# Table stability test gantry

## Who needs it and why
Furniture test laboratories, and university groups that study tip-over, need a floor-standing gantry. It presses on a table from above and from the sides with set forces and shows whether the table tips.

## What it must do
- Press down at two places at once, 80 to 1,500 N each.
- Push from each of four sides, 50 to 1,000 N each.
- Hold each force within 5 per cent, and apply it 1 to 30 times a minute.
- Take tables up to 1,400 × 1,000 mm and 1,000 mm high.
- Press down to within 50 mm of every edge of the top.
- Push at the middle of each side, 300 to 950 mm above the rig's floor.
- Carry 3,000 N from the table's legs.
- Follow EN 1730: pads 100 mm across with a 12 mm edge radius, and leg stops no higher than 12 mm. A pad must neither prop nor hold a tipping table.

## Use and safety
- One person sets it up and lifts no more than 20 kg.
- The height of the front push changes between most tests. It must be set from a switch.
- After a stop, no more than 50 N may remain on the table.
- Heavy parts overhead must stay up if power or air fails.

## Where it goes
- Indoor laboratory, 4.0 × 3.5 m of floor with every part at the end of its travel, 2.5 m ceiling.
- At most 1,800 kg.
- Our separate control cabinet supplies 24 V DC. Rig and cabinet together draw at most 250 W.
- Compressed air at 6 to 8 bar through a 12 mm hose.

## Making it
- 20 a year, by a small builder of test machines.
- No tooling made for this product alone; two fitters assemble it.

---

**Forces that follow a moving table**

A table gives way as it starts to tip, and the force must not change when it does. An electric screw holds position, so its force drops until a control loop catches up. A cylinder fed by a relieving regulator follows by itself, and the laboratory has air.

At 6 bar a 63 bore gives 3,117 mm² × 0.6 = 1,870 N for the 1,500 N from above. A 50 bore gives 1,180 N for the 1,000 N from the side. The next sizes down, 50 and 40, give 1,180 and 750 N and fall short. The lightest forces need only about 0.25 bar at the sides and, as the rod's own 41 N helps, 0.13 bar from above, so I order low-friction seals. A 2 kN load cell with 0.05 per cent error is out by 1 N, or 2 per cent of 50 N.

Each pad sits on a ball joint that swings 15 degrees and a cross slide that floats 20 mm each way. On a 1,000 mm table, 20 mm covers about 1.1 degrees of tipping. Each side head ends in a rolling ball, so the table's edge can rise along it.

**A cage that closes the force loop**

Every push must return to the floor that holds the table, or the rig would walk. I therefore bolt deck, posts and top beams into one cage, 2,500 × 1,900 × 2,000 mm. A welded steel frame would need a large fixture and machined rail seats. At 20 a year I prefer 90 mm slotted 6063 profile, sawn, drilled and tapped on standard machines. Its slots also take the rails, stops and travelling columns.

The deck is one 25 mm C45 plate of about 780 kg, laser cut, with tapped M8 fields for the leg stops. A 300 mm strip over joists 580 mm apart sags 0.15 mm under 3,000 N; at 12 mm thick it would sag 1.3 mm. A foot under the middle of each joist halves the joist's span to 860 mm.

**Two pads that reach the whole top**

Fixed cylinders would mean moving the table for each load point. Instead, a portal rolls 1,200 mm front to back, and two heads roll along its crossbeam. The pads cover 1,403 × 1,200 mm and come no closer together than 270 mm.

Each rod hangs 110 mm behind the beam's middle, which twists the beam by 1,500 × 0.11 = 165 N m. Two beams straddling the rod would avoid that but double the beam and its guides. I keep one 90 × 135 mm beam. Ridged rollers take the twist in its top and bottom slots, about 131 mm apart, as 1,260 N a pair.

The uprights stand 1,623 mm apart. The limit switches on their inner faces leave 1,566 mm for a 1,400 mm table. Two manual rail clamps, 1,200 N each, lock the portal.

**Lifting the beam and keeping it up**

The beam and its heads weigh about 75 kg, too much for hands. Ropes or a belt hoist would need a brake; Tr24 × 5 screws do not. Their lead angle is 4.2 degrees, against a friction angle of almost 9 degrees at a coefficient of 0.15.

With both heads at one end, one screw takes 2.5 kN upward. Its 18.5 mm core over 1,160 mm buckles at π²EI/L² = 8.9 kN. Paired angular contact bearings under the bridge's top hold each screw.

Two motors would have to be kept in step. One motor and a toothed belt at one to one keep the beam level. Raising 740 N takes about 1.8 N m in all. At 8 mm/s the screws turn at 96 rpm, where 120 W is 11.9 N m before gearhead losses. A flat gearhead with a hollow shaft keeps the drive low under the ceiling.

The worst bending moment in the bridge is 914 N m. Counting only the profile's outer walls, 146 cm⁴, that is 28 MPa.

**Side heads on columns**

The left, rear and front heads ride on columns that slide along the outside of the cage. Knobs draw steel slot bars tight to lock them. A 1,000 N push at mid-height bends a column by 1,000 × 1,875 / 4 = 469 N m, or 14 MPa.

Each cylinder lies between two bars that slide in milled guides for reach. Four M6 levers lock them: 4 × 3.3 kN × 0.2 = 2.6 kN against 1.18 kN. The lever force is an estimate.

The left, rear and right heads are each clamped by four handles. A 145 N spring balancer carries each while it is loose. The front head is driven, because its height changes most: a 60 W motor turns a Tr20 × 4 screw from a jog switch. Its rod stands 235 mm beside the column's middle. Two rails 45 mm apart take the 235 N m as a 5.2 kN couple.

The right head stands on a short post bolted to the deck. A 1,000 N push 950 mm up bends it with 950 N m, or 29 MPa. A fourth travelling column would give it the same freedom; I chose the post for a simpler right side, but where it stands now it misses the table's middle and must move.

**Making the pieces**

Nothing needs its own tooling. Flat 6061 plates are laser cut and drilled. Milling is kept for bearing seats, nut seats, grooves, the leg stops' countersunk slots and one ribbed bracket. Gussets are 6 mm steel, and boxes are 2 mm steel, cut and bent with clinch nuts for their lids. Pads, adapters and tie rods are turned. Cylinders, cells, valves, rails, screws, motors, belt and balancers are bought.

**Lines that survive every travel**

Each head carries its own regulator, valve and amplifier board, so only a loom and one air hose reach it. Drag chains serve the portal and the front column. Spirals and hanging loops hold the length for the other travels. The looms and air hoses lead back to a service box behind the rear middle post.

**Assembly and service**

Slot nuts go into the profiles first. The fitters bolt and level the base, lower the deck by crane, then raise the posts and top beams. The portal is built aside with its heads, screws and belt and lowered in from above. That takes more than 4 m of headroom, so it is done at the works and not under the laboratory's 2.5 m ceiling. The stand and the columns follow. The inner feet are set with a key through the deck. Valves and boards are reached by taking off a lid; the front head's box has none and is unscrewed whole.

**Check against the brief**

- **Forces:** met at full load with the air supply at its lowest, 6 bar: 1,870 and 1,180 N. The 5 per cent at the lightest loads and 30 strokes a minute are to be tested.
- **Table size:** met, with 1,566 mm between the uprights, 1,250 mm between the front and rear noses drawn back, and pads that rise to 1,168 mm above the deck.
- **Pads to within 50 mm of each edge:** met with the table centred on the stop fields. The largest top needs 1,300 × 900 mm of the pads' 1,403 × 1,200 mm, and the tightest edge, the right one, has 29 mm to spare.
- **Side push height:** met on the left and rear (250 to 1,200 mm), at the front (265 to 1,200 mm) and on the right (300 to 950 mm). With its upper stop 80 mm lower and its lower one 165 mm higher, the right head would cover only 465 to 870 mm.
- **Middle of each side:** met on three sides. The right rod is 124 mm off centre. A table up to about 800 mm deep can be shifted to suit; a deeper one misses. The stand must move 124 mm to the rear. The portal must then be rolled clear before the right arm reaches in, as it already must for the left arm at the middle.
- **Legs, 3,000 N:** met for strength: at worst the rear sill bends with 3,000 × 837 × 1,417 / 2,254 = 1,579 N m, or 49 MPa, against a yield of about 170 MPa. The weak spot is stiffness: the rear sill spans 2,254 mm between feet and alone would sag 6 mm with the load at a middle joist's end. The deck shares this load, so the sag is to be measured before release; if it tilts the table, the rear sill needs another foot between these two.
- **EN 1730:** pad size met, 100 mm across with a 12 mm edge radius. Stop height met: the stops are 12 mm high, and their countersunk screws lie flush in countersunk slots, where cap heads would reach 20 mm. Beyond its 20 mm float a pad begins to drag, so each test must be read within it. On a 1,000 mm high table, feet 500 mm apart have by then lifted 500 × 20 / 1,000 = 10 mm, which shows that it tips; free tipping is to be tested.
- **Setting up:** met. A jog switch sets the front height. A side head weighs about 15 kg and, loosened, could fall on a hand, so a balancer carries each of the three that are set by hand. The right post is 155 mm taller for its own. The side heads must be drawn back before the portal passes; the right nose then clears the upright by 13 mm and the lift's nut block by 4 mm, but not the hoses that loop behind it, which must be held aside. To keep hands clear, the stand must also move outward past them, which widens the rig. It then stands where the deck overhangs its last joist; how the deck is held up there, and how the head's loom and hose run, has to be worked out.
- **Stop:** missed with both pads down. About 4.2 kg of rod, cell and pad leaves 41 N under each, or 82 N in all. One pad alone meets it. A balancer on each rod must pull slightly more than these parts weigh; 80 N then takes about 0.26 bar. Where it and its rope sit, clear of the pad's 500 mm stroke, has to be worked out.
- **Overhead parts:** met for the beam and the front head by the self-locking screws, whose lead angles are 4.2 and 4.0 degrees against almost 9 of friction. The two vertical rods with their pads, 4.2 kg each, sink slowly when the air fails; the same balancers must hold them up.
- **Space:** met, about 3,630 × 3,130 mm and 2,252 mm high, or about 2,320 mm over the vertical heads' looms with the beam raised. The deck lets the stand move outward by 150 mm at most, which makes the width 3,780 mm.
- **Mass:** met, about 1,600 kg.
- **Power:** met in steady running. One motor at 120 W and six heads' valves and regulators at 33 W leave 97 W for losses, boards and cabinet. The lift motor's 9.5 A peak is 228 W, which with those 33 W passes the limit, so its driver is set to 5 A, or 120 W; the draw at starting is to be tested.
- **Air supply:** met. The 12 mm hose feeds a filter regulator that is rated for 10 bar and locked at 6, so a supply of 8 bar does no harm.

**Not yet in the model that follows**

- Holding up its release: the balancers of the two vertical rods, and the stand's new place.

design.py (build123d, millimetres) builds the pieces and their assembly, and ends with product, the parts list, where each made piece names the folder of its shop programs. Its other words: bodies: what moves as one, the first standing still; joins: how the copies of a body hold; joints: a tree, each at 0 in the pose drawn; stops: copies that meet at the end of a range; couples: gears, screws, belts and cables; cables: drawn only; order: each copy with the way it comes from, and how far; show: about six seconds of the product at work; carries: the load of its use; yearly: how many are made in a year; spec: the ratings, loads, sizes and flows of such a product; drives: what moves each axis; tools: tool points with their payload. Part 1 of 5:

FILE: design.py
"""Table stability test gantry: a profile cage with two vertical and four horizontal pneumatic loading heads."""

import math
from collections import namedtuple

from build123d import *


# Slotted profile, 45 series with slot 10
GRID = 45
SLOT = GRID / 2  # from an edge to the first slot
POST = 2 * GRID
SKIN, WEB, EDGE_R, CORE_BOSS = 4.5, 5, 3, 17
SLOT_SHAPE = [(5, 0), (5, 5), (10, 5), (10, 9), (5.5, 13.5)]  # half width and depth
SLOT_WALL = [(13.5, 1), (13.5, 10.5), (7.5, 16.5)]
LEAD_IN = 0.5
END_THREAD = 24

# Cage
LENGTH, DEPTH, HEIGHT = 2500, 1900, 2000
FOOT_H = 35
RIGHT, REAR = LENGTH / 2, DEPTH / 2
LEFT, FRONT = -RIGHT, -REAR
SILL, LINTEL = FOOT_H + POST, HEIGHT - POST  # top of the bottom beams, underside of the top beams
INSET = 300  # of the front left post
CUT_BACK = (145, 260)  # of the front and the left sill, at their corner
REAR_POST_X, SIDE_POST_Y = 245, 465
SHORT_POST, SHORT_POST_L = (5, 625), 440  # it is there to carry a gauge
POST_FOOT, POST_FOOT_HOLES = (230, 130), [(u, v) for u in (-100, 100) for v in (-50, 50)]
JOIST_X = (-870, -290, 290, 870)
DECK_T, DECK_GAP = 25, 1
DECK = SILL + DECK_T
DECK_SCREWS = [(x, y) for x in JOIST_X for y in (-700, 700)]
DECK_GRID, DECK_FIELD, DECK_FIELD_AT = 100, (6, 4), (500, 450)  # M8 holes for the floor stops, in a field under each corner of a table
FOOT_D, FOOT_DISC_T, FOOT_PAD_H = 120, 15, 18
FOOT_STUD_TOP, FOOT_WAY, FOOT_KEY_HOLE = 62, (17, 32), 13  # a stud runs up into its profile and gives 2 down and 27 up
FEET = [(-855, -1), (1127, -1), (-1127, 1), (1127, 1)]
FOOT_HOLES = [(-GRID, 0), (GRID, 0)]
PLATE = 12  # slide, end and carriage plates

# Gussets, tie plates and braces
GUSSET_T, GUSSET_L, GUSSET_H, GUSSET_EDGE = 6, 205, 230, 100
ROWS = (SLOT, SLOT + GRID)
GUSSET_HOLES = [(u, v) for u in (*ROWS, 125, 180) for v in ROWS] + [(u, v) for u in ROWS for v in (140, 205)]
TEE_W, TEE_SHOULDER, TEE_H = 270, 110, 200
TEE_HOLES = [(u, v) for u in (-112, 0, 112) for v in ROWS] + [(u, v) for u in (-SLOT, SLOT) for v in (125, 175)]
CORNER_PLATE = (320, 165)
CORNER_HOLES = [(u, v) for u in (*ROWS, 290) for v in ROWS]
CORNER_TIE = (290, 145)
END_CAP = (200, POST)
SILL_TIE_L = JOIST_X[0] - SLOT - LEFT - POST
END_CAP_HOLES = [(u, v) for u in (*ROWS, 175) for v in ROWS]
ROOF_PLATE = (255, 200)
ROOF_HOLES = [(SLOT, SLOT), (242, SLOT), (SLOT, 175)]
SHOE_PLATE = (150, 180)
SHOE_KNOBS, SHOE_HOLES = [(-55, v) for v in ROWS], [(u, 150) for u in (-SLOT, SLOT)]
STRAP_T, STRAP_W, STRAP_FOOT, STRAP_HOLE = 4, 40, 38, 24
BRACE, HOOD_BRACE = (100, 100), (65, 52)
ANGLE_LEG, ANGLE_W, ANGLE_HOLE = 45, 86, 28

# Sheet boxes: width, height and depth, with the floor at z = 0
SHEET, BEND_R, SEAM = 2, 2, 0.3
LID_LIP, LID_SCREW = 22, 15
HOOD, HOOD_X = (144, POST, 95), (-913, 1178)
HOOD_HOLES = [(u, -SLOT) for u in (-45, 0, 45)]
HOOD_SLANT, HOOD_PIN_D, HOOD_PIN_Z = 40, 28, 40
HOOD_STAY, HOOD_STAY_X = (POST / 2 - SHEET + SLOT - STRAP_HOLE, HOOD_BRACE[1]), (HOOD_HOLES[0][0], HOOD_HOLES[2][0])
JUNCTION_BOX, JUNCTION_X = (160, 160, 100), -1101
JUNCTION_HOLES = [(u, -JUNCTION_BOX[1] / 2 + ROWS[1]) for u in (-50, 50)]
JUNCTION_CAP_D, JUNCTION_CAP_H = 100, 22
EARTH_STRAP_W, EARTH_SPOTS = 11, [(-56, 68), (-30, 14)]
LEFT_BOX, LEFT_BOX_Z = (225, 190, 110), 85
SIDE_BOX, SIDE_BOX_Z = (150, 146, 120), 150
FRONT_BOX = (320, 210, 126)
VALVE_BOX, VALVE_BOX_Z = (260, 185, 90), 1732
DRIVE_BOX = (335, 270, 185)
SERVICE_BOX, SERVICE_BOX_AT = (300, 260, 120), (285, 670)  # behind the rear post, out of the rear head's way
PORTAL_BOX, PORTAL_BOX_X = VALVE_BOX, 978  # behind the bridge
WINDOW_RIM = 10
GLAND_HOLE, BUTTON_HOLE, SOCKET_HOLE, CLINCH_HOLE = 20.5, 22.5, 40.5, 5.4
SIDE_BUTTON, INLET_SPOT = (52, 48), (110, 70)
VALVE_TIES = [(u, v) for u in (-114, 114) for v in (-40, 40)]  # screws of the saddles that the lines are tied to
FRONT_TIES, FRONT_WALL_TIE = [(135, 40), (135, -80), (-95, 24), (-140, 24), (-140, 80), (-140, -80)], (-80, 18)

# What the boxes hold
BOARD, BOARD_T, BOARD_LIFT, STANDOFF_D = (70, 50), 1.6, 10, 4.2
BOARD_HOLES = [(u, v) for u in (-31, 31) for v in (-21, 21)]
BOARD_PLUGS = {"loom": (0, 20), "cell": (-12, -20), "switches": (12, -20), "valve": (-30, 8), "regulator": (30, 8), "stop": (30, -8), "extra": (-30, -8)}
UNIT_HOLES = [(-30, 0), (30, 0)]  # two M4 under each valve, driver and terminal strip
KITS = {
    "Left box": {"Regulator": (-22, 52), "Valve": (-15, -10), "Amplifier": (-28, -51)},
    "Side box": {"Regulator": (-25, 42), "Valve": (-15, -53), "Amplifier": (-28, -11)},
    "Valve box": {"Regulator": (10, 52), "Valve": (17, -10), "Amplifier": (-71, -15)},
    "Front box": {"Regulator": (-60, 62), "Valve": (55, 85), "Amplifier": (60, 44), "Cable clamp": (-5, 10)},
    "Service box": {"Filter regulator": (-70, -75), "Dump valve": (-70, 10), "Terminal strip": (75, -25)},
    "Portal box": {"Terminal strip": (-10, 0), "Motor driver": (-10, -58)},
}
SERVICE_HOLES = [(SERVICE_BOX_AT[0] - REAR_POST_X + u, v) for u in (-SLOT, SLOT) for v in (-100, 80)]
PORTAL_BOX_HOLES = [(u, v) for u in (-100, 100) for v in (-SLOT, SLOT)]
BOX_SPACER_D = 22
AIR_OUTLETS = [(u, v) for v in (-10, 10) for u in (24, 2, -20)]  # one for each head
DRIVE_KIT = {"Motor driver": (-90, 80), "Terminal strip": (60, 90)}

# Cylinders to ISO 15552: bore, cap side, bolt square, spigot, cap length, body length at zero stroke, stroke, port
Size = namedtuple("Size", "bore side square spigot cap body stroke port")
PORT_D, LARGE_PORT_D, PORT_PITCH, PORT_DEPTH = 13.2, 16.7, 1.337, 6  # G1/4 and G3/8
BORE_50, BORE_63 = Size(50, 65, 46.5, 40, 30, 106, 500, PORT_D), Size(63, 75, 56.5, 45, 36, 121, 500, LARGE_PORT_D)
SHORT_50 = BORE_50._replace(stroke=400)
ROD_D, ROD_OUT, ROD_THREAD, SPIGOT_H = 20, 37, 32, 29
MOUNT_THREAD = 16  # depth of the four M8 in each cap, BG of ISO 15552
ADAPTER_D, ADAPTER_H, ROD_NUT_H, STUD_L = 90, 50, 8, 14
ROD_SOCKET, STUD_SOCKET = ROD_THREAD - ROD_NUT_H + 2, STUD_L + 3
SIDE_CELL, TOP_CELL = (52, 20, 0), (70, 28, 20)  # diameter, height, neck
TAIL_GAP = 4  # behind a cylinder, whose length may be 0.8 under to 3.3 over; its rear cap slides on four studs
NOSE_D, NOSE_H, NOSE_BALL = 38, 38, 20
STEM_D, STEM_H = 22, 48
PAD_D, PAD_H, PAD_R = 100, 30, 12
PIVOT_D, PIVOT_Z, PIVOT_RIM, PIVOT_SWING = 16, 29, 3.5, 15  # a pad tilts and floats with the table, as EN 1730 asks
PIVOT_FLANGE, PIVOT_HOLES = (48, 24, 5), [(-18, 0), (18, 0)]
PAD_RECESS, FLOAT, FLOAT_BLOCK = (90, 13), 20, 38
FLOAT_RAIL, FLOAT_HOLES, FLOAT_FLOOR = (FLOAT_BLOCK + 2 * FLOAT + 4, 24, 8), [(-30, 0), (30, 0)], 3.5
FLOAT_Z = (STEM_H - FLOAT_RAIL[2] - 1, STEM_H + PAD_RECESS[1])  # the backs of the two rails, from the cell

# Horizontal arm: x along the rod from the face of the front plate
ARM_CYLINDERS = {"left": BORE_50, "rear": BORE_50, "right": SHORT_50, "front": SHORT_50}
ARM_L = {side: size.body + size.stroke + TAIL_GAP + 2 * PLATE for side, size in ARM_CYLINDERS.items()}
ARM_W, ARM_H, BAR, BAR_Z = 72, 140, 30, 55
BAR_SLOT = [(4.1, 0), (4.1, 2.2), (8.2, 2.2), (8.2, 4.5), (3.7, 9)]  # slot 8: half width and depth
STUB_L, STUB_CAP = 60, (34, 20)
BOX_HOLES = [(-24, BAR_Z), (24, BAR_Z)]
RISER, RISER_LIFT = (40, 125), 50
GUIDE_L, GUIDE_W, GUIDE_Z, GUIDE_PLAY, GUIDE_OFFSET = 120, 65, (47, 87), 0.25, 40
GUIDE_HOLES = [(u, s * 78) for u in (-40, 40) for s in (-1, 1)]
LOCK_X, BAR_NUT_L = (-25, 25), 80  # the two levers of each guide, and their slot bar
LINER_T = 2  # acetal under each bar
CLAMP_PLATE, CLAMP_BACK, CLAMP_GROOVE, CLAMP_GAP = (150, 200, 25), (150, 110, 20), 9, POST + 0.4
CLAMP_HOLES = [(u, v) for u in (-58, 58) for v in (-30, 30)]
ARM_OFFSET = GUIDE_OFFSET + CLAMP_PLATE[2] - CLAMP_GROOVE + POST / 2  # from the rod to the middle of its column
SPRING_D, SPRING_WIRE, SPRING_L, SPRING_FREE = 12, 1.2, POST - 2 * CLAMP_GROOVE, 90
BALANCER, BALANCER_Z, BALANCER_HOLES = (POST, 45), 1790, [(-SLOT, 58), (SLOT, 58)]  # it carries a side head's 145 N
ROPE_OFF, ROPE_END = (CLAMP_PLATE[2] - CLAMP_GROOVE) / 2, 25  # from the column's face

# Travelling columns
COLUMN_TOP = 2040
COLUMN_OFFSET = PLATE + POST / 2
SLIDE_PLATE, SLIDE_KNOB_X, SLIDER_L, SLIDER_X = (300, 120), 125, 274, 85
COLUMN_HOLES = [(u, v) for u in (-SLOT, SLOT) for v in (20, 100)]
FRONT_X, LEFT_Y, REAR_X = 285, -165, -520
FRONT_TRAVEL, LEFT_TRAVEL, REAR_TRAVEL = (-680, 500), (-350, 740), (-345, 560)
LEFT_Z, RIGHT_Z, REAR_Z, FRONT_Z = 845, 1020, 965, 530
LEFT_REACH, RIGHT_REACH, REAR_REACH, FRONT_REACH = 320, 283, 417, 93  # from the front plate to the middle of the guides
HEAD_HEIGHTS = (DECK + 250, DECK + 1200)
MAST_OUT, MAST_L = 335, 1140

# Stand of the right head
STAND, STAND_L = (915, -150), 1210
STAND_FOOT = ((-72, 92), (-60, 110))
STAND_HOLES = [(u, v) for u in (-60, 72) for v in (-35, 35)] + [(38, 88)]
CHEEK, CHEEK_HOLES = (POST, 140), [(u, v) for u in (-SLOT, SLOT) for v in (40, 115)]
CHEEK_TIES = [(u, v * (POST + PLATE) / 2) for u in (-30, 30) for v in (-1, 1)]
STAND_STOP, STAND_STOP_Z, STAND_BALANCER_Z = (POST, 52), 395, 1302

# Portal
PORTAL_Y, PORTAL_TRAVEL = 105, (-700, 500)
BRIDGE_Z = 1975  # underside
RAIL_W, RAIL_H, RAIL_PITCH, RAIL_FLOOR = 20, 17.5, 60, 9  # size 20 profile rail
BLOCK_L, BLOCK_W, BLOCK_H = 78, 44, 30
BLOCK_HOLES = [(u, v) for u in (-18, 18) for v in (-16, 16)]
BLOCK_THREAD, RAIL_PLATE = 6, 15  # HGH20CA: an M5x20 through a plate enters its block by 5
PORTAL_BLOCKS, LIFT_BLOCKS = (-120, 120), (-105, 105)
PORTAL_RAIL_L = PORTAL_TRAVEL[1] - PORTAL_TRAVEL[0] + PORTAL_BLOCKS[1] - PORTAL_BLOCKS[0] + BLOCK_L
RAIL_CLAMP, RAIL_CLAMP_Y, RAIL_CLAMP_SCREWS = (24, 60), -63, 15  # one on each rail locks the portal
RAIL_LEVER_H, RAIL_LEVER_L = 14.5, 22
RAIL_Z = HEIGHT - SLOT
BRIDGE_L, BRIDGE_TOP = LENGTH - 2 * (POST + BLOCK_H + RAIL_PLATE), BRIDGE_Z + POST
BRIDGE_END = (300, 115)
END_STOP, OVERRUN = (30, 40, 25), 5
UPRIGHT_X = (-979, 644)  # inner faces, which pass a table of 1500; both run on up to the bridge
UPRIGHT_Z = DECK + 3 + PLATE
UPRIGHT_FOOT, UPRIGHT_LOCK = (GRID, 150), 80
HANGER_OUTLINE = [(-52.5, 0), (172.5, 0), (172.5, 115), (132.5, 168), (SLOT, 168), (SLOT, 195), (-SLOT, 195), (-52.5, POST)]  # inward from an upright's middle, and down; its step clears the raised lift plate
THRUST_BOLT = 38
THRUST_HOLES = [(u, v) for u in (-THRUST_BOLT, THRUST_BOLT) for v in ROWS]
HANGER_HOLES = [(147.5, v) for v in ROWS] + [(0, v) for v in range(105, 181, 25)]

# Crossbeam and its lift; the screws stand in front of the uprights, clear of the specimen
BEAM_Z, BEAM_H, LIFT_TRAVEL = 1472.5, 3 * GRID, (-625, 270)
LIFT_RAIL_L = LIFT_TRAVEL[1] - LIFT_TRAVEL[0] + LIFT_BLOCKS[1] - LIFT_BLOCKS[0] + BLOCK_L + 2 * OVERRUN
LIFT_RAIL_Z = BEAM_Z + sum(LIFT_TRAVEL) / 2
LIFT_PLATE_H = 280
LIFT_NUT_BLOCK, LIFT_TIES = (55, 84, 60), 34
LIFT_AXIS = 32  # from an upright's front face
LIFT_OFFSET = POST / 2 + LIFT_AXIS
LIFT_Y, LIFT_SHAFTS = PORTAL_Y - LIFT_OFFSET, (UPRIGHT_X[0] - SLOT, UPRIGHT_X[1] + SLOT)
BEAM_INSET = BLOCK_H + RAIL_PLATE
BEAM_X = (UPRIGHT_X[0] + BEAM_INSET, UPRIGHT_X[1] - BEAM_INSET)
HOSE_PLATE, HOSE_PLATE_X = (130, 170, 8), (-868, -10)
HOSE_HOLES, HOSE_PORT = [(40, -GRID), (40, GRID), (-50, -GRID)], (-30, 20)

# Lead screws: thread, pitch, nut body, flange, distance of the flange screws, foot and thrust bearing heights
Lead = namedtuple("Lead", "d pitch body flange ears foot thrust")
LIFT_LEAD, FRONT_LEAD = Lead(24, 5, 36, 62, 24.5, 780, 2033), Lead(20, 4, 30, 54, 21, 245, 1970)
NUT_L, NUT_FLANGE_T, NUT_PLAY = 40, 10, 0.6  # a nut is set true to its screw before it is tightened
THRUST, STEADY = (15, 35, 11, 21.4), (12, 28, 8, 17.1)  # 7202 B and 6001: bore, outside, width, inner ring
# Bearing blocks: from the back to the screw, length, width, height, and the bolts from the middle of the top
Housing = namedtuple("Housing", "axis length width height bolts")
FRONT_HOUSING = Housing(35, 59, 70, 45, [(-SLOT, -36), (SLOT, -36)])
LIFT_FOOT = Housing(LIFT_AXIS, 55, GRID, 80, [(0, -35), (0, -65)])
LIFT_THRUST = Housing(LIFT_AXIS - GUSSET_T, 50, 96, 70, [(u, BRIDGE_TOP - v - LIFT_LEAD.thrust - 2 * THRUST[2]) for u, v in THRUST_HOLES])
FOOT_SEAT = 14  # the lift's foot block is closed under its journal
COVER, COVER_HOLES = (48, FRONT_HOUSING.width, 8), [(0, -27), (0, 27)]
FOOT_FLOAT = 1  # under a foot bearing, for the profile grows more than the screw
SLEEVE_H, LOCK_NUT_H, DRIVE_D = 10, 7, 12
SLEEVE_D, SLEEVE_BORE = 20, THRUST[0] + 0.5
KEY, KEY_DEPTH = 4, 2.5  # DIN 6885
SPACER_D, SPACER_H = 16, 50
SENSOR_H, SENSOR_SPOT, SENSOR_END, SENSOR_GAP = BLOCK_H - 1.5, 20, 30, OVERRUN + 3
PULLEY_TEETH, PULLEY_R, PULLEY_H, PULLEY_FLANGE = 36, 28, 21, 1.5  # AT5
BELT_W, BELT_BACK = 16, 1.5  # 705 teeth
IDLER_D, IDLER_AT, IDLER_BOLTS = 60, (85, 20), (-28, 28)  # from the left screw; it runs on the belt's back
TENSIONER_FOOT, TENSIONER_RUN = (76, (-14, 49)), 7  # sliding it across the belt sets the tension
PULLEY_Z, GEARHEAD_Z = BRIDGE_TOP + 18, BRIDGE_TOP + SPACER_H
PULLEY_KEY, MOTOR_KEY, SHAFT_SEAT = (PULLEY_Z + PULLEY_FLANGE, 18), (GEARHEAD_Z + 5, 30), 40
GEARHEAD, LIFT_MOTOR, LIFT_MOTOR_X = (180, 140, 50), (100, 70), 40
FRONT_SLOT = LIFT_AXIS + SLOT  # of the bridge's top, from the screws
MOTOR_BLOCK, MOTOR_BLOCK_HOLES = (125, 25, SPACER_H), [(-50, 0), (50, 0)]
GEARHEAD_HOLES = [(LIFT_MOTOR_X + u, -FRONT_SLOT) for u, _ in MOTOR_BLOCK_HOLES]
BELT_SPAN = LIFT_SHAFTS[1] - LIFT_SHAFTS[0]
GUARD_X, GUARD_Y, GUARD_TOP = (LIFT_SHAFTS[0] - 45, LIFT_SHAFTS[1] + 45), (LIFT_Y - 38, PORTAL_Y + POST / 2 + SHEET), 44  # over the bridge
GUARD = ((GUARD_X[1] - GUARD_X[0]) / 2 - SEAM, GUARD_Y[1] - GUARD_Y[0], GUARD_TOP - 0.5)  # each of its halves
GUARD_AT = [(x, sum(GUARD_Y) / 2) for x in (GUARD_X[0] + GUARD[0] / 2, GUARD_X[1] - GUARD[0] / 2)]
GUARD_TABS, GUARD_TAB, GUARD_SHAFT_HOLE = (-170, 170), 40, 18
GUARD_NOTCH = ((PORTAL_Y - 3, PORTAL_Y + 41), 16)  # in each end, for the lines on the bridge
TRAY_TABS, TRAY_WINDOW = (-680, -320, 40, 400), (70, 30)  # a tray closes the guard from below, where it overhangs the bridge

# Vertical heads: y from the rod
HEAD_X, HEAD_Y, HEAD_OUT = (-620, 165), PORTAL_Y + 110, (70, 0)
CARRIAGE_Y = PORTAL_Y + POST / 2 + 2 - HEAD_Y
CARRIAGE_W, CARRIAGE_EARS = 170, (270, 60)
ROLLER_D, ROLLER_X, ROLLER_SEAT = 30, 45, 13
ROLLER_Z = (BEAM_H + ROLLER_D) / 2
BASE_Z = BEAM_Z + ROLLER_Z + 21
BASE_PLATE, BASE_TONGUE = (180, (-125, 50)), 130  # the tongue lies over the beam, and stops on the lift plates
BASE_SCREWS, BASE_LOCK = (-22, 22), (0, PORTAL_Y - HEAD_Y)
RIB_X, RIB_FACE = (-74, 74), CARRIAGE_Y + PLATE  # two ribs take the rod's force from the base plate into the carriage
RIB_OUTLINE = [(RIB_FACE, 0), (RIB_FACE, -170), (RIB_FACE + 24, -170), (42, -25), (42, 0)]
RIB_TOP_SCREWS, RIB_SCREWS, RIB_THREAD = (-20, 25), (-30, -90, -155), 15
TIE_D, TIE_L = 20, (BORE_63.body + BORE_63.stroke + TAIL_GAP - PLATE) / 2
TIE_THREAD, HANGER_THREAD, AXLE_THREAD, CAP_THREAD = 20, 15, 11, 13
TIE_SPOTS = [(u, v) for u in (-55, 55) for v in (-28, 28)]
LOWER_PLATE, TOP_PLATE = (164, 84), (200, (-42, 95))
HEAD_ENDS = (BEAM_X[0] + BASE_TONGUE / 2 - HEAD_X[0], BEAM_X[1] - BASE_TONGUE / 2 - HEAD_X[1])  # outward travel of each head: the pads span 1403
HANGER_D, HANGER_SPOTS = 12, [(-85, 75), (85, 75)]
HANGER_L = BASE_Z + PLATE + TIE_L - VALVE_BOX_Z - VALVE_BOX[1] / 2
VALVE_BOX_Y, TOP_GLAND = 45, (40, 75)
GAUGE_SPOT, GAUGE_L, GAUGE_SOCKET = (73, 0), 150, (4, 10)

# Front carriage and its drive: x and y from the middle of the column, z from the rod
FRONT_AXIS, FRONT_ROD_X, FRONT_GUIDE_Y = FRONT_HOUSING.axis, 235, 317
FRONT_LIFT = (-115, HEAD_HEIGHTS[1] - FRONT_Z)
FRONT_STOP_Y = FRONT_GUIDE_Y + FRONT_REACH - ARM_L["front"]
BACK_Y, BACK_T, BACK_TOP = POST / 2 + BLOCK_H, RAIL_PLATE, 160
SIDE_X = FRONT_ROD_X - GUIDE_OFFSET - PLATE
BACK_OUTLINE = [(-70, -45), (70, -45), (70, -70), (SIDE_X, -70), (SIDE_X, 60), (70, 60), (70, BACK_TOP), (-70, BACK_TOP), (-70, 110), (-230, 110), (-230, 60), (-135, 60), (-135, 5), (-70, 5)]
SIDE_SCREWS = (-50, -5, 40)
WHEEL_D, WHEEL_Z, AXLE_D = 25, (-28, 135), 10
WHEEL_Y = -(POST + WHEEL_D) / 2
EAR, EAR_X = (12, 25, BACK_Y - WHEEL_Y + 12), POST / 2 + 7
EAR_SPOTS = [(s * EAR_X, z) for s in (-1, 1) for z in WHEEL_Z]
AXLE_L = 2 * EAR_X - EAR[0]
FRONT_BLOCKS = (-10, 120)  # two rails behind the column take the twist of the offset rod
FRONT_BLOCK_HOLES = [(s * SLOT + b, z + a) for s in (-1, 1) for z in FRONT_BLOCKS for a, b in BLOCK_HOLES]
FRONT_RAIL_L = FRONT_LIFT[1] - FRONT_LIFT[0] + FRONT_BLOCKS[1] - FRONT_BLOCKS[0] + BLOCK_L + 2 * OVERRUN
FRONT_RAIL_Z = FRONT_Z + (sum(FRONT_LIFT) + sum(FRONT_BLOCKS)) / 2
FRONT_NUT_BLOCK, FRONT_NUT_Z = (50, BACK_Y + 30, 40), 25
FRONT_NUT_HOLES = [(-14, 0), (14, 0)]
LUG, LUG_SPOT, LUG_HOLES = (70, BACK_Y, 54), (-98, 32), [(-22, 0), (22, 0)]
BUFFER_D, BUFFER_L = 14, 115
REST, REST_BOLTS = (70, 60, 55), (14, 41)
JOG_SPOT, JOG_HOLES = (-195, 85), [(-20, 0), (20, 0)]
FRONT_BOX_Y, FRONT_BOX_Z = 17, 70
FRONT_BOX_SCREWS, FRONT_BOX_TIE = (-120, 120), -90
BUTTON_SPOT, LABEL_SPOT, LABEL = (55, 90), (-5, 85), (48, 30)
DRIVE_BASE_T, DRIVE_BOX_AT = 10, (33, 67)
DRIVE_BOX_SCREWS = (-100, 100)
FRONT_MOTOR, MOTOR_HOLES = (58, 146), [(u, v) for u in (-16, 16) for v in (-16, 16)]
MOTOR_PLATE, MOTOR_POSTS = (84, 6), [(u, v) for u in (-30, 30) for v in (-30, 30)]
WIRE_WAY = (-62, 0)
CONDUIT_SPOT, SOCKET_SPOT = (116, 105), (-4, 92)
CORBEL, CORBEL_T, CORBEL_RIB = (130, 84, 80), 10, (36, 6, 20)
CORBEL_HOLES = [(-SLOT, -60), (SLOT, -60)]

# Drag chains: section, radius, and along their beams the bend, the fixed end, the moving end and its travel toward the fixed one
Drag = namedtuple("Drag", "width height radius bend fixed end travel")
FRONT_DRAG = Drag(44, 35, 82.5, -190, 965, FRONT_X + DRIVE_BOX_AT[0] - DRIVE_BOX[0] / 2, FRONT_TRAVEL[1])
PORTAL_DRAG = Drag(54, 24, 42, -90, 560, PORTAL_Y + BRIDGE_END[0] / 2, PORTAL_TRAVEL[1])  # on the left top beam
DRAG_PITCH, DRAG_PLAY, DRAG_BOLT, DRAG_EAR, DRAG_FLANGE_T = 40, 0.5, 17, 14, 4
DRAG_SPOT = (COLUMN_OFFSET + SLOT - DRIVE_BOX_AT[1], COLUMN_TOP + DRIVE_BOX[2] - HEIGHT - DRAG_PLAY - FRONT_DRAG.height / 2 - 2 * FRONT_DRAG.radius)
PORTAL_DRAG_X = LEFT + DRAG_PLAY + PORTAL_DRAG.width / 2
BRACKET_X = -(BRIDGE_L + RAIL_PLATE) / 2  # on the rear edge of the left bridge end
BRACKET_SPOT = (PORTAL_DRAG_X - BRACKET_X, HEIGHT + DRAG_PLAY + PORTAL_DRAG.height / 2 + 2 * PORTAL_DRAG.radius - BRIDGE_TOP)
BRACKET_OUTLINE, BRACKET_SCREWS = [(-11, -55), (11, -55), (11, 3), (-60, 50), (-141, 50), (-141, 13), (-11, -20)], (-15, -42)

# Specimen, masses and floor stops
TABLE, TABLE_AT, TABLE_TOP_T, MAT_T = (1400, 850, 720), (-145, 75), 45, 6
LEG, LEG_X, LEG_Y = 80, 630, 355
APRON, STRETCHER, BACK_RAIL = (25, 90), (50, 70, 45), (30, 55, 350)
MASS, MASS_SPOTS = (80, 70, 50), [(-770, -190), (-790, 210), (465, -110), (475, 20), (440, 230), (380, 400)]
ANVIL, ANVIL_SPOTS, ANVIL_GROOVE = (240, 80, 40), [(-620, 235), (205, 235)], (130, 15)
ANVIL_JAW, ANVIL_JAW_X = (60, 50, 40), (30, -30)
PRESS_BAR_L, PRESS_BAR_AT, PRESS_KNOB = 220, (-400, 190), 110
FLOOR_STOP, FLOOR_SLOT, FLOOR_NOTCH = (170, 40, 12), (30, 140), (10, 35)
FLOOR_SCREW = (750, 500)  # the holes of the grid that suit this table, from its middle

# Metric threads: pitch, clearance hole; heads of socket, button and countersunk screws with their key
PITCH = {3: 0.5, 4: 0.7, 5: 0.8, 6: 1, 8: 1.25, 10: 1.5, 12: 1.75, 16: 2}
CLEAR = {3: 3.4, 4: 4.5, 5: 5.5, 6: 6.6, 8: 9}
CAP_HEAD = {3: (5.5, 2.5), 4: (7, 3), 5: (8.5, 4), 6: (10, 5), 8: (13, 6)}
BUTTON_HEAD = {3: (5.7, 1.65, 2), 4: (7.6, 2.2, 2.5), 5: (9.5, 2.75, 3), 6: (10.5, 3.3, 4), 8: (14, 4.4, 5)}
FINE, SINK = 1.5, 2.24
STOP_R = CAP_HEAD[8][0] / 2  # a stop is the head of a screw in a slot

X, Y, Z = Vector(1, 0, 0), Vector(0, 1, 0), Vector(0, 0, 1)
UP, DOWN = (Align.CENTER, Align.CENTER, Align.MIN), (Align.CENTER, Align.CENTER, Align.MAX)


# Features


def face(origin, normal=Z, x=None):
    """A work plane."""
    normal = Vector(normal)
    return Plane(origin, x or (Y if abs(normal.X) > 0.9 else X), normal)


def level(z):
    return Plane.XY.offset(z)


def square(side):
    return [(u * side / 2, v * side / 2) for u in (-1, 1) for v in (-1, 1)]


def cores(nx, ny):
    return [((i - (nx - 1) / 2) * GRID, (j - (ny - 1) / 2) * GRID) for i in range(nx) for j in range(ny)]


def shifted(spots, by):
    return [(u + by[0], v + by[1]) for u, v in spots]


def mirrored(half):
    return half + [(-u, v) for u, v in reversed(half)]


def block(xs, ys, zs, mode=Mode.ADD):
    with Locations((min(xs), min(ys), min(zs))):
        Box(*(abs(b - a) for a, b in (xs, ys, zs)), align=Align.MIN, mode=mode)


def both(size):
    return (-size / 2, size / 2)


def boss(plane, spots, d, height):
    with Locations(plane), Locations(*spots):
        Cylinder(d / 2, height, align=UP)


def drill(plane, spots, d, depth):
    with Locations(plane), Locations(*spots):
        Cylinder(d / 2, depth, align=DOWN, mode=Mode.SUBTRACT)


def tap(plane, spots, d, depth):
    """Blind threads, drilled three pitches deeper."""
    drill(plane, spots, d, depth)
    drill(plane, spots, round(d - PITCH[d] + 0.01, 1), depth + 3 * PITCH[d])


def countersink(plane, spots, d, depth):
    drill(plane, spots, CLEAR[d], depth)
    with Locations(plane), Locations(*spots):
        Cone(CLEAR[d] / 2, SINK * d / 2, (SINK * d - CLEAR[d]) / 2, align=DOWN, mode=Mode.SUBTRACT)


def bore(plane, d, depth):
    """A seat with its lead-in."""
    drill(plane, [(0, 0)], d, depth)
    with Locations(plane):
        Cone(d / 2, d / 2 + LEAD_IN, LEAD_IN, align=DOWN, mode=Mode.SUBTRACT)


def outline(points, radius=0, plane=Plane.XY):
    with BuildSketch(plane) as sketch:
        Polygon(*points, align=None)
        if radius:
            fillet(sketch.vertices(), radius)
    return sketch.sketch


def sheet(points, thickness, radius=3):
    """A plate on z = 0 with rounded corners."""
    extrude(outline(points, radius), thickness, dir=Z)


def oblong(xs, ys):
    return [(xs[0], ys[0]), (xs[1], ys[0]), (xs[1], ys[1]), (xs[0], ys[1])]


def turned(points):
    """A body of revolution about z, from radii and heights."""
    revolve(outline(points, plane=Plane.XZ), Axis.Z)


def hexagon(plane, flats, height, mode=Mode.ADD):
    with BuildSketch(plane) as sketch:
        RegularPolygon(flats / 2, 6, major_radius=False)
    extrude(sketch.sketch, height, mode=mode)


def strip(path, thickness, width):
    """A bent strip: its outer face follows the path in x and z, and the metal lies to the right of it."""
    points = [Vector(*p) for p in path]
    normals = [(b - a).normalized().cross(Z) for a, b in zip(points, points[1:])]
    mitres = [(a + b) / (1 + a.dot(b)) for a, b in zip([normals[0], *normals], [*normals, normals[-1]])]
    inner = [p + m * thickness for p, m in zip(points, mitres)]
    with BuildSketch(Plane.XZ) as section:
        Polygon(*points, *reversed(inner), align=None)
        for corners, radius in ((inner, thickness), (points, 2 * thickness)):
            for corner in corners[1:-1]:
                fillet(section.vertices().sort_by_distance(corner)[0], radius)
    extrude(section.sketch, width / 2, both=True)


def wall(size, side):
    """The outside of a box's wall: x runs along it from its middle and y up from the floor. Walls 0 to 3 face +x, +y, -x and -y."""
    out = X.rotate(Axis.Z, 90 * side)
    return Plane(out * size[side % 2] / 2, Z.cross(out), out)


def fold(size, side, span=None, slant=0):
    """Bends a wall up from the floor. Walls 1 and 3 close the corners; slant cuts one top corner back."""
    plane, knee, height = wall(size, side), BEND_R + SHEET, size[2]
    half = size[1 - side % 2] / 2
    flat = half - knee
    wide = half if side % 2 else half - SHEET - SEAM
    lo, hi = span or (-wide, wide)
    a, b = max(lo, -flat), min(hi, flat)
    with BuildSketch(Plane(plane.origin + plane.x_dir * a, plane.z_dir, -plane.x_dir)) as bend:
        with Locations((-knee, knee)):
            Circle(knee)
            Circle(BEND_R, mode=Mode.SUBTRACT)
            Rectangle(knee, knee, align=(Align.MIN, Align.MAX), mode=Mode.INTERSECT)
    extrude(bend.sketch, b - a, dir=plane.x_dir)
    relief = knee + SHEET
    points = [(a, knee), (b, knee), (b, relief), (hi, relief), (hi - max(slant, 0), height), (lo - min(slant, 0), height), (lo, relief), (a, relief)]
    extrude(outline(list(dict.fromkeys(points)), plane=plane), SHEET, dir=-plane.z_dir)


def floor(size):
    Box(*(s - 2 * (BEND_R + SHEET) for s in size[:2]), SHEET, align=UP)


def lid_screws(size):
    return [(s * (size[0] / 2 - 20), size[2] - LID_SCREW) for s in (-1, 1)]


def lid_nuts(size):
    return [(u, LID_SCREW) for u, _ in lid_screws(size)]


def tray(size):
    """A box of four walls, with the holes for its lid's screws."""
    floor(size)
    for side in range(4):
        fold(size, side)
    for side in (1, 3):
        drill(wall(size, side), lid_screws(size), CLEAR[4], SHEET)


def lid_size(size):
    return (size[0] - 2 * (SHEET + SEAM) + 2 * (BEND_R + SHEET), size[1] - 2 * SHEET, LID_LIP)


def lid(size):
    """Lies flush in its box, on two lips with clinch nuts."""
    own = lid_size(size)
    floor(own)
    for side in (1, 3):
        fold(own, side, both(own[0] - 2 * (BEND_R + SHEET)))
        drill(wall(own, side), lid_nuts(size), CLINCH_HOLE, SHEET)


def kit_holes(kit):
    for unit, spot in kit.items():
        spots, d = (BOARD_HOLES, STANDOFF_D) if unit == "Amplifier" else (UNIT_HOLES, CLEAR[4])
        drill(level(SHEET), shifted(spots, spot), d, SHEET)


def profile_section(nx, ny):
    slots = [Location((u, -ny * SLOT)) for u, _ in cores(nx, 1)] + [Location((nx * SLOT, v), 90) for _, v in cores(1, ny)]
    slots += [Rot(Z=180) * slot for slot in slots]
    with BuildSketch() as section:
        RectangleRounded(nx * GRID, ny * GRID, EDGE_R)
        Rectangle(nx * GRID - 2 * SKIN, ny * GRID - 2 * SKIN, mode=Mode.SUBTRACT)
        Rectangle((nx - 1) * GRID + WEB, (ny - 1) * GRID + WEB)
        if nx > 1:
            with GridLocations(0, GRID, 1, ny - 1):
                Rectangle(GRID - WEB, GRID - WEB, mode=Mode.SUBTRACT)
        with Locations(*slots):
            Polygon(*mirrored(SLOT_WALL), align=None)
        with Locations(*cores(nx, ny)):
            Rectangle(CORE_BOSS, CORE_BOSS)
            Circle(3.4, mode=Mode.SUBTRACT)
        with Locations(*slots):
            Polygon(*mirrored(SLOT_SHAPE), align=None, mode=Mode.SUBTRACT)
    return section.sketch


def bar_section():
    with BuildSketch() as section:
        RectangleRounded(BAR, BAR, 2)
        Circle(3.4, mode=Mode.SUBTRACT)
        with PolarLocations(0, 4), Locations((0, -BAR / 2)):
            Polygon(*mirrored(BAR_SLOT), align=None, mode=Mode.SUBTRACT)
    return section.sketch


def tap_ends(length, spots, ends=(0, 1)):
    for end in ends:
        drill(face((0, 0, end * length), Z if end else -Z), spots, 8, END_THREAD)


# Profiles: cells across x and y, and length along z
PROFILES = {
    "Long beam": (2, 2, LENGTH),
    "Rear sill": (2, 2, LENGTH),
    "Side beam": (2, 2, DEPTH - 2 * POST),
    "Front sill": (2, 2, LENGTH - CUT_BACK[0]),
    "Left sill": (2, 2, DEPTH - POST - CUT_BACK[1]),
    "Sill tie": (2, 2, SILL_TIE_L),
    "Post": (2, 2, LINTEL - SILL),
    "Service post": (2, 2, SHORT_POST_L),
    "Joist": (1, 2, DEPTH - 2 * POST),
    "Column": (2, 2, COLUMN_TOP - FOOT_H),
    "Stand post": (2, 2, STAND_L),
    "Bridge": (2, 2, BRIDGE_L),
    "Upright": (1, 2, BRIDGE_Z - UPRIGHT_Z),
    "Crossbeam": (2, 3, BEAM_X[1] - BEAM_X[0]),
    "Mast": (1, 1, MAST_L),
    "Press bar": (1, 1, PRESS_BAR_L),
}


def profile(name, tapped=()):
    nx, ny, length = PROFILES[name]
    extrude(profile_section(nx, ny), length)
    tap_ends(length, [(u, v) for u, v in cores(nx, ny) if v or ny < 3], tapped)


def make_long_beam():
    with BuildPart() as beam:
        profile("Long beam", tapped=(0, 1))
    return beam.part


def make_side_beam():
    with BuildPart() as beam:
        profile("Side beam")
    return beam.part


def stud_spots(side, start):
    """Where the studs of the feet enter the front or the rear sill."""
    return [Vector(0, -POST / 2, x - start) for x, s in FEET if s == side]


def make_front_sill():
    with BuildPart() as sill:
        profile("Front sill", tapped=(0, 1))
        for spot in stud_spots(-1, LEFT + CUT_BACK[0]):
            drill(face(spot, -Y), [(0, 0)], *FOOT_WAY)
    return sill.part


def make_rear_sill():
    with BuildPart() as sill:
        profile("Rear sill", tapped=(0, 1))
        for spot in stud_spots(1, LEFT):
            drill(face(spot, -Y), [(0, 0)], *FOOT_WAY)
    return sill.part


def make_left_sill():
    with BuildPart() as sill:
        profile("Left sill", tapped=(0,))
    return sill.part


def make_sill_tie():
    with BuildPart() as tie:
        profile("Sill tie")
    return tie.part


def make_post():
    with BuildPart() as post:
        profile("Post")
    return post.part


def make_service_post():
    with BuildPart() as post:
        profile("Service post", tapped=(0,))
    return post.part


def make_joist():
    """The hole in its middle takes a foot's stud from below and the key for it from above."""
    with BuildPart() as joist:
        profile("Joist")
        drill(face((0, POST / 2, PROFILES["Joist"][2] / 2), Y), [(0, 0)], FOOT_WAY[0], POST)
    return joist.part


def make_column():
    with BuildPart() as column:
        profile("Column", tapped=(1,))
    return column.part


def make_stand_post():
    with BuildPart() as post:
        profile("Stand post", tapped=(0,))
    return post.part


def make_bridge():
    with BuildPart() as bridge:
        profile("Bridge", tapped=(0, 1))
    return bridge.part


def make_upright():
    with BuildPart() as upright:
        profile("Upright", tapped=(0,))
    return upright.part


def make_crossbeam():
    with BuildPart() as beam:
        profile("Crossbeam", tapped=(0, 1))
    return beam.part


def make_mast():
    with BuildPart() as mast:
        profile("Mast", tapped=(1,))
    return mast.part


def make_press_bar():
    with BuildPart() as bar:
        profile("Press bar")
    return bar.part


def span(size):
    return size.body + size.stroke


def arm_bar(size):
    extrude(bar_section(), span(size) + TAIL_GAP)
    tap_ends(span(size) + TAIL_GAP, [(0, 0)])


def make_arm_bar():
    with BuildPart() as bar:
        arm_bar(BORE_50)
    return bar.part


def make_short_bar():
    with BuildPart() as bar:
        arm_bar(SHORT_50)
    return bar.part


def make_arm_stub():
    with BuildPart() as stub:
        extrude(bar_section(), STUB_L)
        drill(level(STUB_L), [(0, 0)], CLEAR[8], STUB_L)
    return stub.part


# Cage


def make_deck():
    with BuildPart() as deck:
        x, y = RIGHT - POST - DECK_GAP, REAR - POST - DECK_GAP
        sheet([(LEFT + CUT_BACK[0], -y), (x, -y), (x, y), (-x, y), (-x, FRONT + CUT_BACK[1])], DECK_T, 5)
        countersink(level(DECK_T), DECK_SCREWS, 8, DECK_T)
        drill(level(DECK_T), shifted(STAND_HOLES, STAND), 8, DECK_T)
        drill(level(DECK_T), [(x, 0) for x in JOIST_X], FOOT_KEY_HOLE, DECK_T)
        drill(level(DECK_T), shifted(POST_FOOT_HOLES, SHORT_POST), 8, DECK_T)
        with Locations(TABLE_AT), GridLocations(2 * DECK_FIELD_AT[0], 2 * DECK_FIELD_AT[1], 2, 2), GridLocations(DECK_GRID, DECK_GRID, *DECK_FIELD):
            Cylinder(4, DECK_T, align=UP, mode=Mode.SUBTRACT)
    return deck.part


def make_foot_disc():
    with BuildPart() as disc:
        Cylinder(FOOT_D / 2, FOOT_DISC_T, align=UP)
        countersink(level(FOOT_DISC_T), FOOT_HOLES, 8, FOOT_DISC_T)
        drill(level(FOOT_DISC_T), [(0, 0)], 16, FOOT_DISC_T)
    return disc.part


def make_post_foot():
    with BuildPart() as foot:
        sheet(oblong(*map(both, POST_FOOT)), PLATE, 5)
        drill(level(PLATE), POST_FOOT_HOLES, CLEAR[8], PLATE)
        countersink(face((0, 0, 0), -Z), cores(2, 2), 8, PLATE)
    return foot.part


def make_gusset():
    with BuildPart() as gusset:
        sheet([(0, 0), (GUSSET_L, 0), (GUSSET_L, GUSSET_EDGE), (GUSSET_EDGE, GUSSET_H), (0, GUSSET_H)], GUSSET_T, 5)
        drill(level(GUSSET_T), GUSSET_HOLES, CLEAR[8], GUSSET_T)
    return gusset.part


def make_corner_tie():
    with BuildPart() as tie:
        sheet([(0, 0), (GUSSET_L, 0), (GUSSET_L, POST), (POST, POST), (POST, GUSSET_H), (0, GUSSET_H)], GUSSET_T, 5)
        drill(level(GUSSET_T), GUSSET_HOLES, CLEAR[8], GUSSET_T)
    return tie.part


def make_tee_gusset():
    with BuildPart() as gusset:
        sheet(mirrored([(TEE_W / 2, 0), (TEE_W / 2, TEE_SHOULDER), (POST / 2, TEE_H)]), GUSSET_T, 5)
        drill(level(GUSSET_T), TEE_HOLES, CLEAR[8], GUSSET_T)
    return gusset.part


def make_corner_plate():
    with BuildPart() as plate:
        sheet(oblong(*((0, s) for s in CORNER_PLATE)), GUSSET_T, 5)
        drill(level(GUSSET_T), CORNER_HOLES + [(POST / 2, POST + HOOD_PIN_Z)], CLEAR[8], GUSSET_T)
        drill(level(GUSSET_T), [CORNER_TIE], CLEAR[4], GUSSET_T)
    return plate.part


def make_end_cap():
    with BuildPart() as plate:
        sheet(oblong(*((0, s) for s in END_CAP)), GUSSET_T, 5)
        drill(level(GUSSET_T), END_CAP_HOLES, CLEAR[8], GUSSET_T)
    return plate.part


def make_sill_cap():
    with BuildPart() as plate:
        sheet(oblong((0, POST), (0, POST)), GUSSET_T)
        drill(level(GUSSET_T), shifted(cores(2, 2), (GRID, GRID)), CLEAR[8], GUSSET_T)
    return plate.part


def make_roof_plate():
    with BuildPart() as plate:
        sheet(oblong(*((0, s) for s in ROOF_PLATE)), GUSSET_T, 5)
        drill(level(GUSSET_T), ROOF_HOLES + shifted(JUNCTION_HOLES, (JUNCTION_X - LEFT, JUNCTION_BOX[1] / 2)), CLEAR[8], GUSSET_T)
    return plate.part


def make_shoe_plate():
    with BuildPart() as plate:
        sheet(oblong(both(SHOE_PLATE[0]), (0, SHOE_PLATE[1])), PLATE)
        drill(level(PLATE), SHOE_KNOBS + SHOE_HOLES, CLEAR[8], PLATE)
    return plate.part


def brace(run, rise):
    strip([(run + STRAP_FOOT, 0), (run, 0), (0, rise), (0, rise + STRAP_FOOT)], STRAP_T, STRAP_W)
    drill(level(STRAP_T), [(run + STRAP_HOLE, 0)], CLEAR[8], STRAP_T)
    drill(Plane.YZ.offset(STRAP_T), [(0, rise + STRAP_HOLE)], CLEAR[8], STRAP_T)


def make_brace():
    with BuildPart() as strap:
        brace(*BRACE)
    return strap.part


def make_hood_brace():
    with BuildPart() as strap:
        brace(*HOOD_BRACE)
    return strap.part


def make_hood_stay():
    with BuildPart() as strap:
        brace(*HOOD_STAY)
    return strap.part


def make_angle():
    with BuildPart() as angle:
        strip([(ANGLE_LEG, 0), (0, 0), (0, ANGLE_LEG)], STRAP_T, ANGLE_W)
        drill(level(STRAP_T), [(ANGLE_HOLE, v) for v in (-SLOT, SLOT)], CLEAR[8], STRAP_T)
        drill(Plane.YZ.offset(STRAP_T), [(v, ANGLE_HOLE) for v in (-SLOT, SLOT)], CLEAR[8], STRAP_T)
    return angle.part


def make_hood():
    with BuildPart() as hood:
        floor(HOOD)
        fold(HOOD, 1)
        for side, way in ((0, 1), (2, -1)):
            fold(HOOD, side, slant=-way * HOOD_SLANT)
            drill(wall(HOOD, side), [(0, HOOD_PIN_Z), (way * SLOT, HOOD_BRACE[1] + STRAP_HOLE)], CLEAR[8], SHEET)
        drill(level(SHEET), HOOD_HOLES, CLEAR[8], SHEET)
        drill(wall(HOOD, 1), [(x, SHEET + HOOD_STAY[1] + STRAP_HOLE) for x in HOOD_STAY_X], CLEAR[8], SHEET)
    return hood.part


def tie_rod(d, length, thread, depth):
    """A round bar with a thread in each end."""
    Cylinder(d / 2, length, align=UP)
    chamfer(edges().filter_by(GeomType.CIRCLE), LEAD_IN)
    for plane in (level(length), face((0, 0, 0), -Z)):
        tap(plane, [(0, 0)], thread, depth)


def make_hood_pin():
    with BuildPart() as pin:
        tie_rod(HOOD_PIN_D, HOOD[0] - 2 * SHEET, 8, TIE_THREAD)
    return pin.part


def make_floor_stop():
    length, width, height = FLOOR_STOP
    with BuildPart() as stop:
        tip, mouth = -FLOOR_NOTCH[0], FLOOR_NOTCH[1] / 2
        sheet([(0, 0), (tip, -mouth), (tip, -width / 2), (length + tip, -width / 2), (length + tip, width / 2), (tip, width / 2), (tip, mouth)], height, 0)
        with BuildSketch():
            with Locations((sum(FLOOR_SLOT) / 2, 0)):
                SlotCenterToCenter(FLOOR_SLOT[1] - FLOOR_SLOT[0], CLEAR[8])
            Circle(2)  # relief for the leg's corner
        extrude(amount=height, mode=Mode.SUBTRACT)
        chamfer(stop.faces().sort_by(Axis.Z)[-1].inner_wires()[0].edges(), (SINK * 8 - CLEAR[8]) / 2)  # the slot takes a countersunk head
    return stop.part


def make_mass():
    with BuildPart() as mass:
        Box(*MASS, align=UP)
        tap(level(MASS[2]), [(0, 0)], 6, 15)  # for a lifting eye
    return mass.part


def make_anvil():
    with BuildPart() as anvil:
        Box(*ANVIL, align=UP)
        block(both(ANVIL_GROOVE[0]), both(ANVIL[1]), (ANVIL[2] - ANVIL_GROOVE[1], ANVIL[2]), Mode.SUBTRACT)
    return anvil.part


def make_anvil_jaw():
    with BuildPart() as jaw:
        Box(*ANVIL_JAW, align=UP)
    return jaw.part


# Boxes
# Cable glands: the wall, and the place on it. A head has them for its loom, two hoses, its sensors and its air
GLANDS = {
    "Junction box": [(1, (-40, 45)), (1, (40, 45))],
    "Left box": [(0, (20, 60)), (3, (15, 68)), (3, (50, 68)), (0, (60, 60))],
    "Side box": [(0, (10, 60)), (0, (-45, 95)), (0, (-10, 95)), (0, (25, 95)), (0, (52, 78))],
    "Valve box": [(1, (TOP_GLAND[0], TOP_GLAND[1] - VALVE_BOX_Y)), (3, (-100, 45)), (3, (-60, 45)), (3, (60, 45)), (1, (-62, 27))],
    "Front box": [(1, (-125, 90))],
    "Service box": [(1, (u, 85)) for u in range(-120, 121, 30)] + [(2, (75, 26))],
    "Portal box": [(0, (u, v)) for u in (62, 30) for v in (28, 60)] + [(0, (-2, 28))],
}


def box(name, size):
    tray(size)
    kit_holes(KITS.get(name, {}))
    for side, spot in GLANDS[name]:
        drill(wall(size, side), [spot], GLAND_HOLE, SHEET)


def arm_holes(height):
    return [(v - height, ARM_W / 2 + u) for u, v in BOX_HOLES]


def make_left_box():
    with BuildPart() as case:
        box("Left box", LEFT_BOX)
        drill(wall(LEFT_BOX, 0), arm_holes(LEFT_BOX_Z), CLEAR[6], SHEET)
    return case.part

def make_left_lid():
    with BuildPart() as cover:
        lid(LEFT_BOX)
        sheet_w, sheet_h = (s - 2 * (WINDOW_RIM + 2 * SHEET) for s in LEFT_BOX[:2])
        extrude(outline(oblong(both(sheet_w), both(sheet_h - WINDOW_RIM)), 4), SHEET, dir=Z, mode=Mode.SUBTRACT)
    return cover.part


def make_window():
    with BuildPart() as pane:
        sheet(oblong(both(LEFT_BOX[0] - WINDOW_RIM), both(LEFT_BOX[1] - 2 * WINDOW_RIM)), SHEET)
    return pane.part


def make_side_box():
    with BuildPart() as case:
        box("Side box", SIDE_BOX)
        drill(wall(SIDE_BOX, 0), arm_holes(SIDE_BOX_Z - RISER_LIFT), CLEAR[6], SHEET)
        drill(level(SHEET), [SIDE_BUTTON], BUTTON_HOLE, SHEET)
    return case.part


def make_box_riser():
    with BuildPart() as riser:
        sheet(oblong(both(ARM_W), RISER), GUSSET_T)
        drill(level(GUSSET_T), BOX_HOLES, CLEAR[6], GUSSET_T)
        drill(level(GUSSET_T), shifted(BOX_HOLES, (0, RISER_LIFT)), 6, GUSSET_T)
    return riser.part


def make_side_lid():
    with BuildPart() as cover:
        lid(SIDE_BOX)
    return cover.part


def make_valve_box():
    with BuildPart() as case:
        box("Valve box", VALVE_BOX)
        drill(level(SHEET), VALVE_TIES, CLEAR[4], SHEET)
        drill(wall(VALVE_BOX, 1), [(u, v - VALVE_BOX_Y) for u, v in HANGER_SPOTS], CLEAR[6], SHEET)
    return case.part


def make_valve_lid():
    """Closes the valve boxes and the portal box."""
    with BuildPart() as cover:
        lid(VALVE_BOX)
    return cover.part


def make_service_box():
    with BuildPart() as case:
        box("Service box", SERVICE_BOX)
        drill(level(SHEET), SERVICE_HOLES, CLEAR[8], SHEET)
        drill(wall(SERVICE_BOX, 3), [INLET_SPOT], SOCKET_HOLE, SHEET)
    return case.part


def make_service_lid():
    with BuildPart() as cover:
        lid(SERVICE_BOX)
    return cover.part


def make_portal_box():
    with BuildPart() as case:
        box("Portal box", PORTAL_BOX)
        drill(level(SHEET), PORTAL_BOX_HOLES, CLEAR[8], SHEET)
    return case.part


def make_box_spacer():
    """Keeps the heads of a box's screws off its profile."""
    with BuildPart() as spacer:
        Cylinder(BOX_SPACER_D / 2, STRAP_T, align=UP)
        drill(level(STRAP_T), [(0, 0)], CLEAR[8], STRAP_T)
    return spacer.part


def make_junction_box():
    with BuildPart() as case:
        box("Junction box", JUNCTION_BOX)
        drill(wall(JUNCTION_BOX, 3), EARTH_SPOTS, CLEAR[4], SHEET)
        drill(level(SHEET), JUNCTION_HOLES, CLEAR[8], SHEET)
    return case.part


def make_junction_lid():
    with BuildPart() as cover:
        lid(JUNCTION_BOX)
        drill(level(SHEET), [(0, 0)], CLEAR[8], SHEET)
    return cover.part


def make_earth_strap():
    with BuildPart() as strap:
        with BuildSketch():
            SlotArc(Edge.make_line(*EARTH_SPOTS), EARTH_STRAP_W)
        extrude(amount=SHEET, dir=Z)
        drill(level(SHEET), EARTH_SPOTS, CLEAR[4], SHEET)
    return strap.part


def make_junction_cap():
    with BuildPart() as cap:
        Cylinder(JUNCTION_CAP_D / 2, JUNCTION_CAP_H, align=UP)
        chamfer(cap.edges().group_by(Axis.Z)[-1], 3)
        tap(face((0, 0, 0), -Z), [(0, 0)], 8, CAP_THREAD)
    return cap.part


def make_front_box():
    """Open below, where the arm runs; the carriage's side plate closes it toward the column."""
    height = FRONT_BOX[1]
    with BuildPart() as case:
        floor(FRONT_BOX)
        fold(FRONT_BOX, 1)
        fold(FRONT_BOX, 0)
        fold(FRONT_BOX, 2, (-height / 2 + SHEET + SEAM, FRONT_BOX_Z - GUIDE_Z[1] - 6))
        kit_holes(KITS["Front box"])
        drill(level(SHEET), FRONT_TIES, CLEAR[4], SHEET)
        drill(wall(FRONT_BOX, 1), [(u, FRONT_BOX[2] - SHEET - PLATE / 2) for u in FRONT_BOX_SCREWS], CLEAR[4], SHEET)
        drill(wall(FRONT_BOX, 0), [(FRONT_BOX_TIE, FRONT_BOX[2] - SHEET - PLATE / 2), FRONT_WALL_TIE], CLEAR[4], SHEET)
        drill(wall(FRONT_BOX, 1), [spot for _, spot in GLANDS["Front box"]], GLAND_HOLE, SHEET)
        drill(wall(FRONT_BOX, 0), [BUTTON_SPOT], BUTTON_HOLE, SHEET)
    return case.part


def make_label():
    with BuildPart() as label:
        sheet(oblong(*map(both, LABEL)), 1.5)
    return label.part


def drag_holes(drag):
    return [(u, 0) for u in both(drag.width + DRAG_EAR)]


def drag_window(drag):
    return oblong(both(drag.width - 10), both(drag.height - 8))


def make_drive_box():
    """Stands upside down over the drive's base."""
    with BuildPart() as case:
        floor(DRIVE_BOX)
        for side in range(4):
            fold(DRIVE_BOX, side)
        for side in (1, 3):
            drill(wall(DRIVE_BOX, side), [(u, DRIVE_BOX[2] - DRIVE_BASE_T / 2) for u in DRIVE_BOX_SCREWS], CLEAR[4], SHEET)
        drill(level(SHEET), [(POST / 2 + FRONT_AXIS - DRIVE_BOX_AT[0], DRIVE_BOX_AT[1])], FRONT_MOTOR[0] + 2, SHEET)
        drill(wall(DRIVE_BOX, 1), [(-CONDUIT_SPOT[0], CONDUIT_SPOT[1])], GLAND_HOLE, SHEET)
        drill(wall(DRIVE_BOX, 0), [SOCKET_SPOT], SOCKET_HOLE, SHEET)
        drill(wall(DRIVE_BOX, 2), [DRAG_SPOT], 24, SHEET)
        drill(wall(DRIVE_BOX, 2), shifted(drag_holes(FRONT_DRAG), DRAG_SPOT), CLINCH_HOLE, SHEET)
    return case.part


# Columns and horizontal heads


def make_slide_plate():
    with BuildPart() as plate:
        sheet(oblong(both(SLIDE_PLATE[0]), (0, SLIDE_PLATE[1])), PLATE)
        drill(level(PLATE), [(s * SLIDE_KNOB_X, v) for s in (-1, 1) for v in ROWS], CLEAR[8], PLATE)
        drill(level(PLATE), [(s * SLIDER_X, v) for s in (-1, 1) for v in ROWS], CLEAR[6], PLATE)
        countersink(face((0, 0, 0), -Z, -X), COLUMN_HOLES, 8, PLATE)
    return plate.part


def make_mast_arm():
    with BuildPart() as arm:
        sheet(oblong((-POST / 2, MAST_OUT + SLOT), both(POST)), PLATE)
        drill(level(PLATE), cores(2, 2) + [(MAST_OUT, 0)], CLEAR[8], PLATE)
    return arm.part


def make_stand_foot():
    with BuildPart() as foot:
        sheet(oblong(*STAND_FOOT), PLATE, 5)
        drill(level(PLATE), STAND_HOLES, CLEAR[8], PLATE)
        underside = face((0, 0, 0), -Z)
        countersink(underside, cores(2, 2), 8, PLATE)
        countersink(underside, CHEEK_TIES, 6, PLATE)
    return foot.part


def make_stand_cheek():
    with BuildPart() as cheek:
        sheet(oblong(both(CHEEK[0]), (0, CHEEK[1])), PLATE, 2)
        drill(level(PLATE), CHEEK_HOLES, CLEAR[8], PLATE)
        tap(face((0, 0, PLATE / 2), -Y), [(u, 0) for u, v in CHEEK_TIES if v > 0], 6, 15)
    return cheek.part


def make_stand_stop():
    with BuildPart() as stop:
        sheet(oblong(*map(both, STAND_STOP)), PLATE, 2)
        drill(level(PLATE), cores(2, 1), CLEAR[8], PLATE)
    return stop.part


def clamp_jaw(size):
    """A plate whose groove takes the column."""
    Box(*size, align=UP)
    block(both(CLAMP_GAP), both(size[1]), (size[2] - CLAMP_GROOVE, size[2]), Mode.SUBTRACT)


def make_clamp_plate():
    thickness = CLAMP_PLATE[2]
    with BuildPart() as plate:
        clamp_jaw(CLAMP_PLATE)
        drill(level(thickness), CLAMP_HOLES, 8, thickness)
        drill(level(thickness), GUIDE_HOLES, 6, thickness)
        tap(face((0, -CLAMP_PLATE[1] / 2, ROPE_OFF), -Y), [(0, 0)], 6, 14)
    return plate.part


def make_clamp_back():
    with BuildPart() as plate:
        clamp_jaw(CLAMP_BACK)
        drill(level(CLAMP_BACK[2]), CLAMP_HOLES, CLEAR[8], CLAMP_BACK[2])
    return plate.part


def make_clamp_spring():
    with BuildPart() as spring:
        Cylinder(SPRING_D / 2, SPRING_L, align=UP)
        drill(level(SPRING_L), [(0, 0)], SPRING_D - 2 * SPRING_WIRE, SPRING_L)
    return spring.part
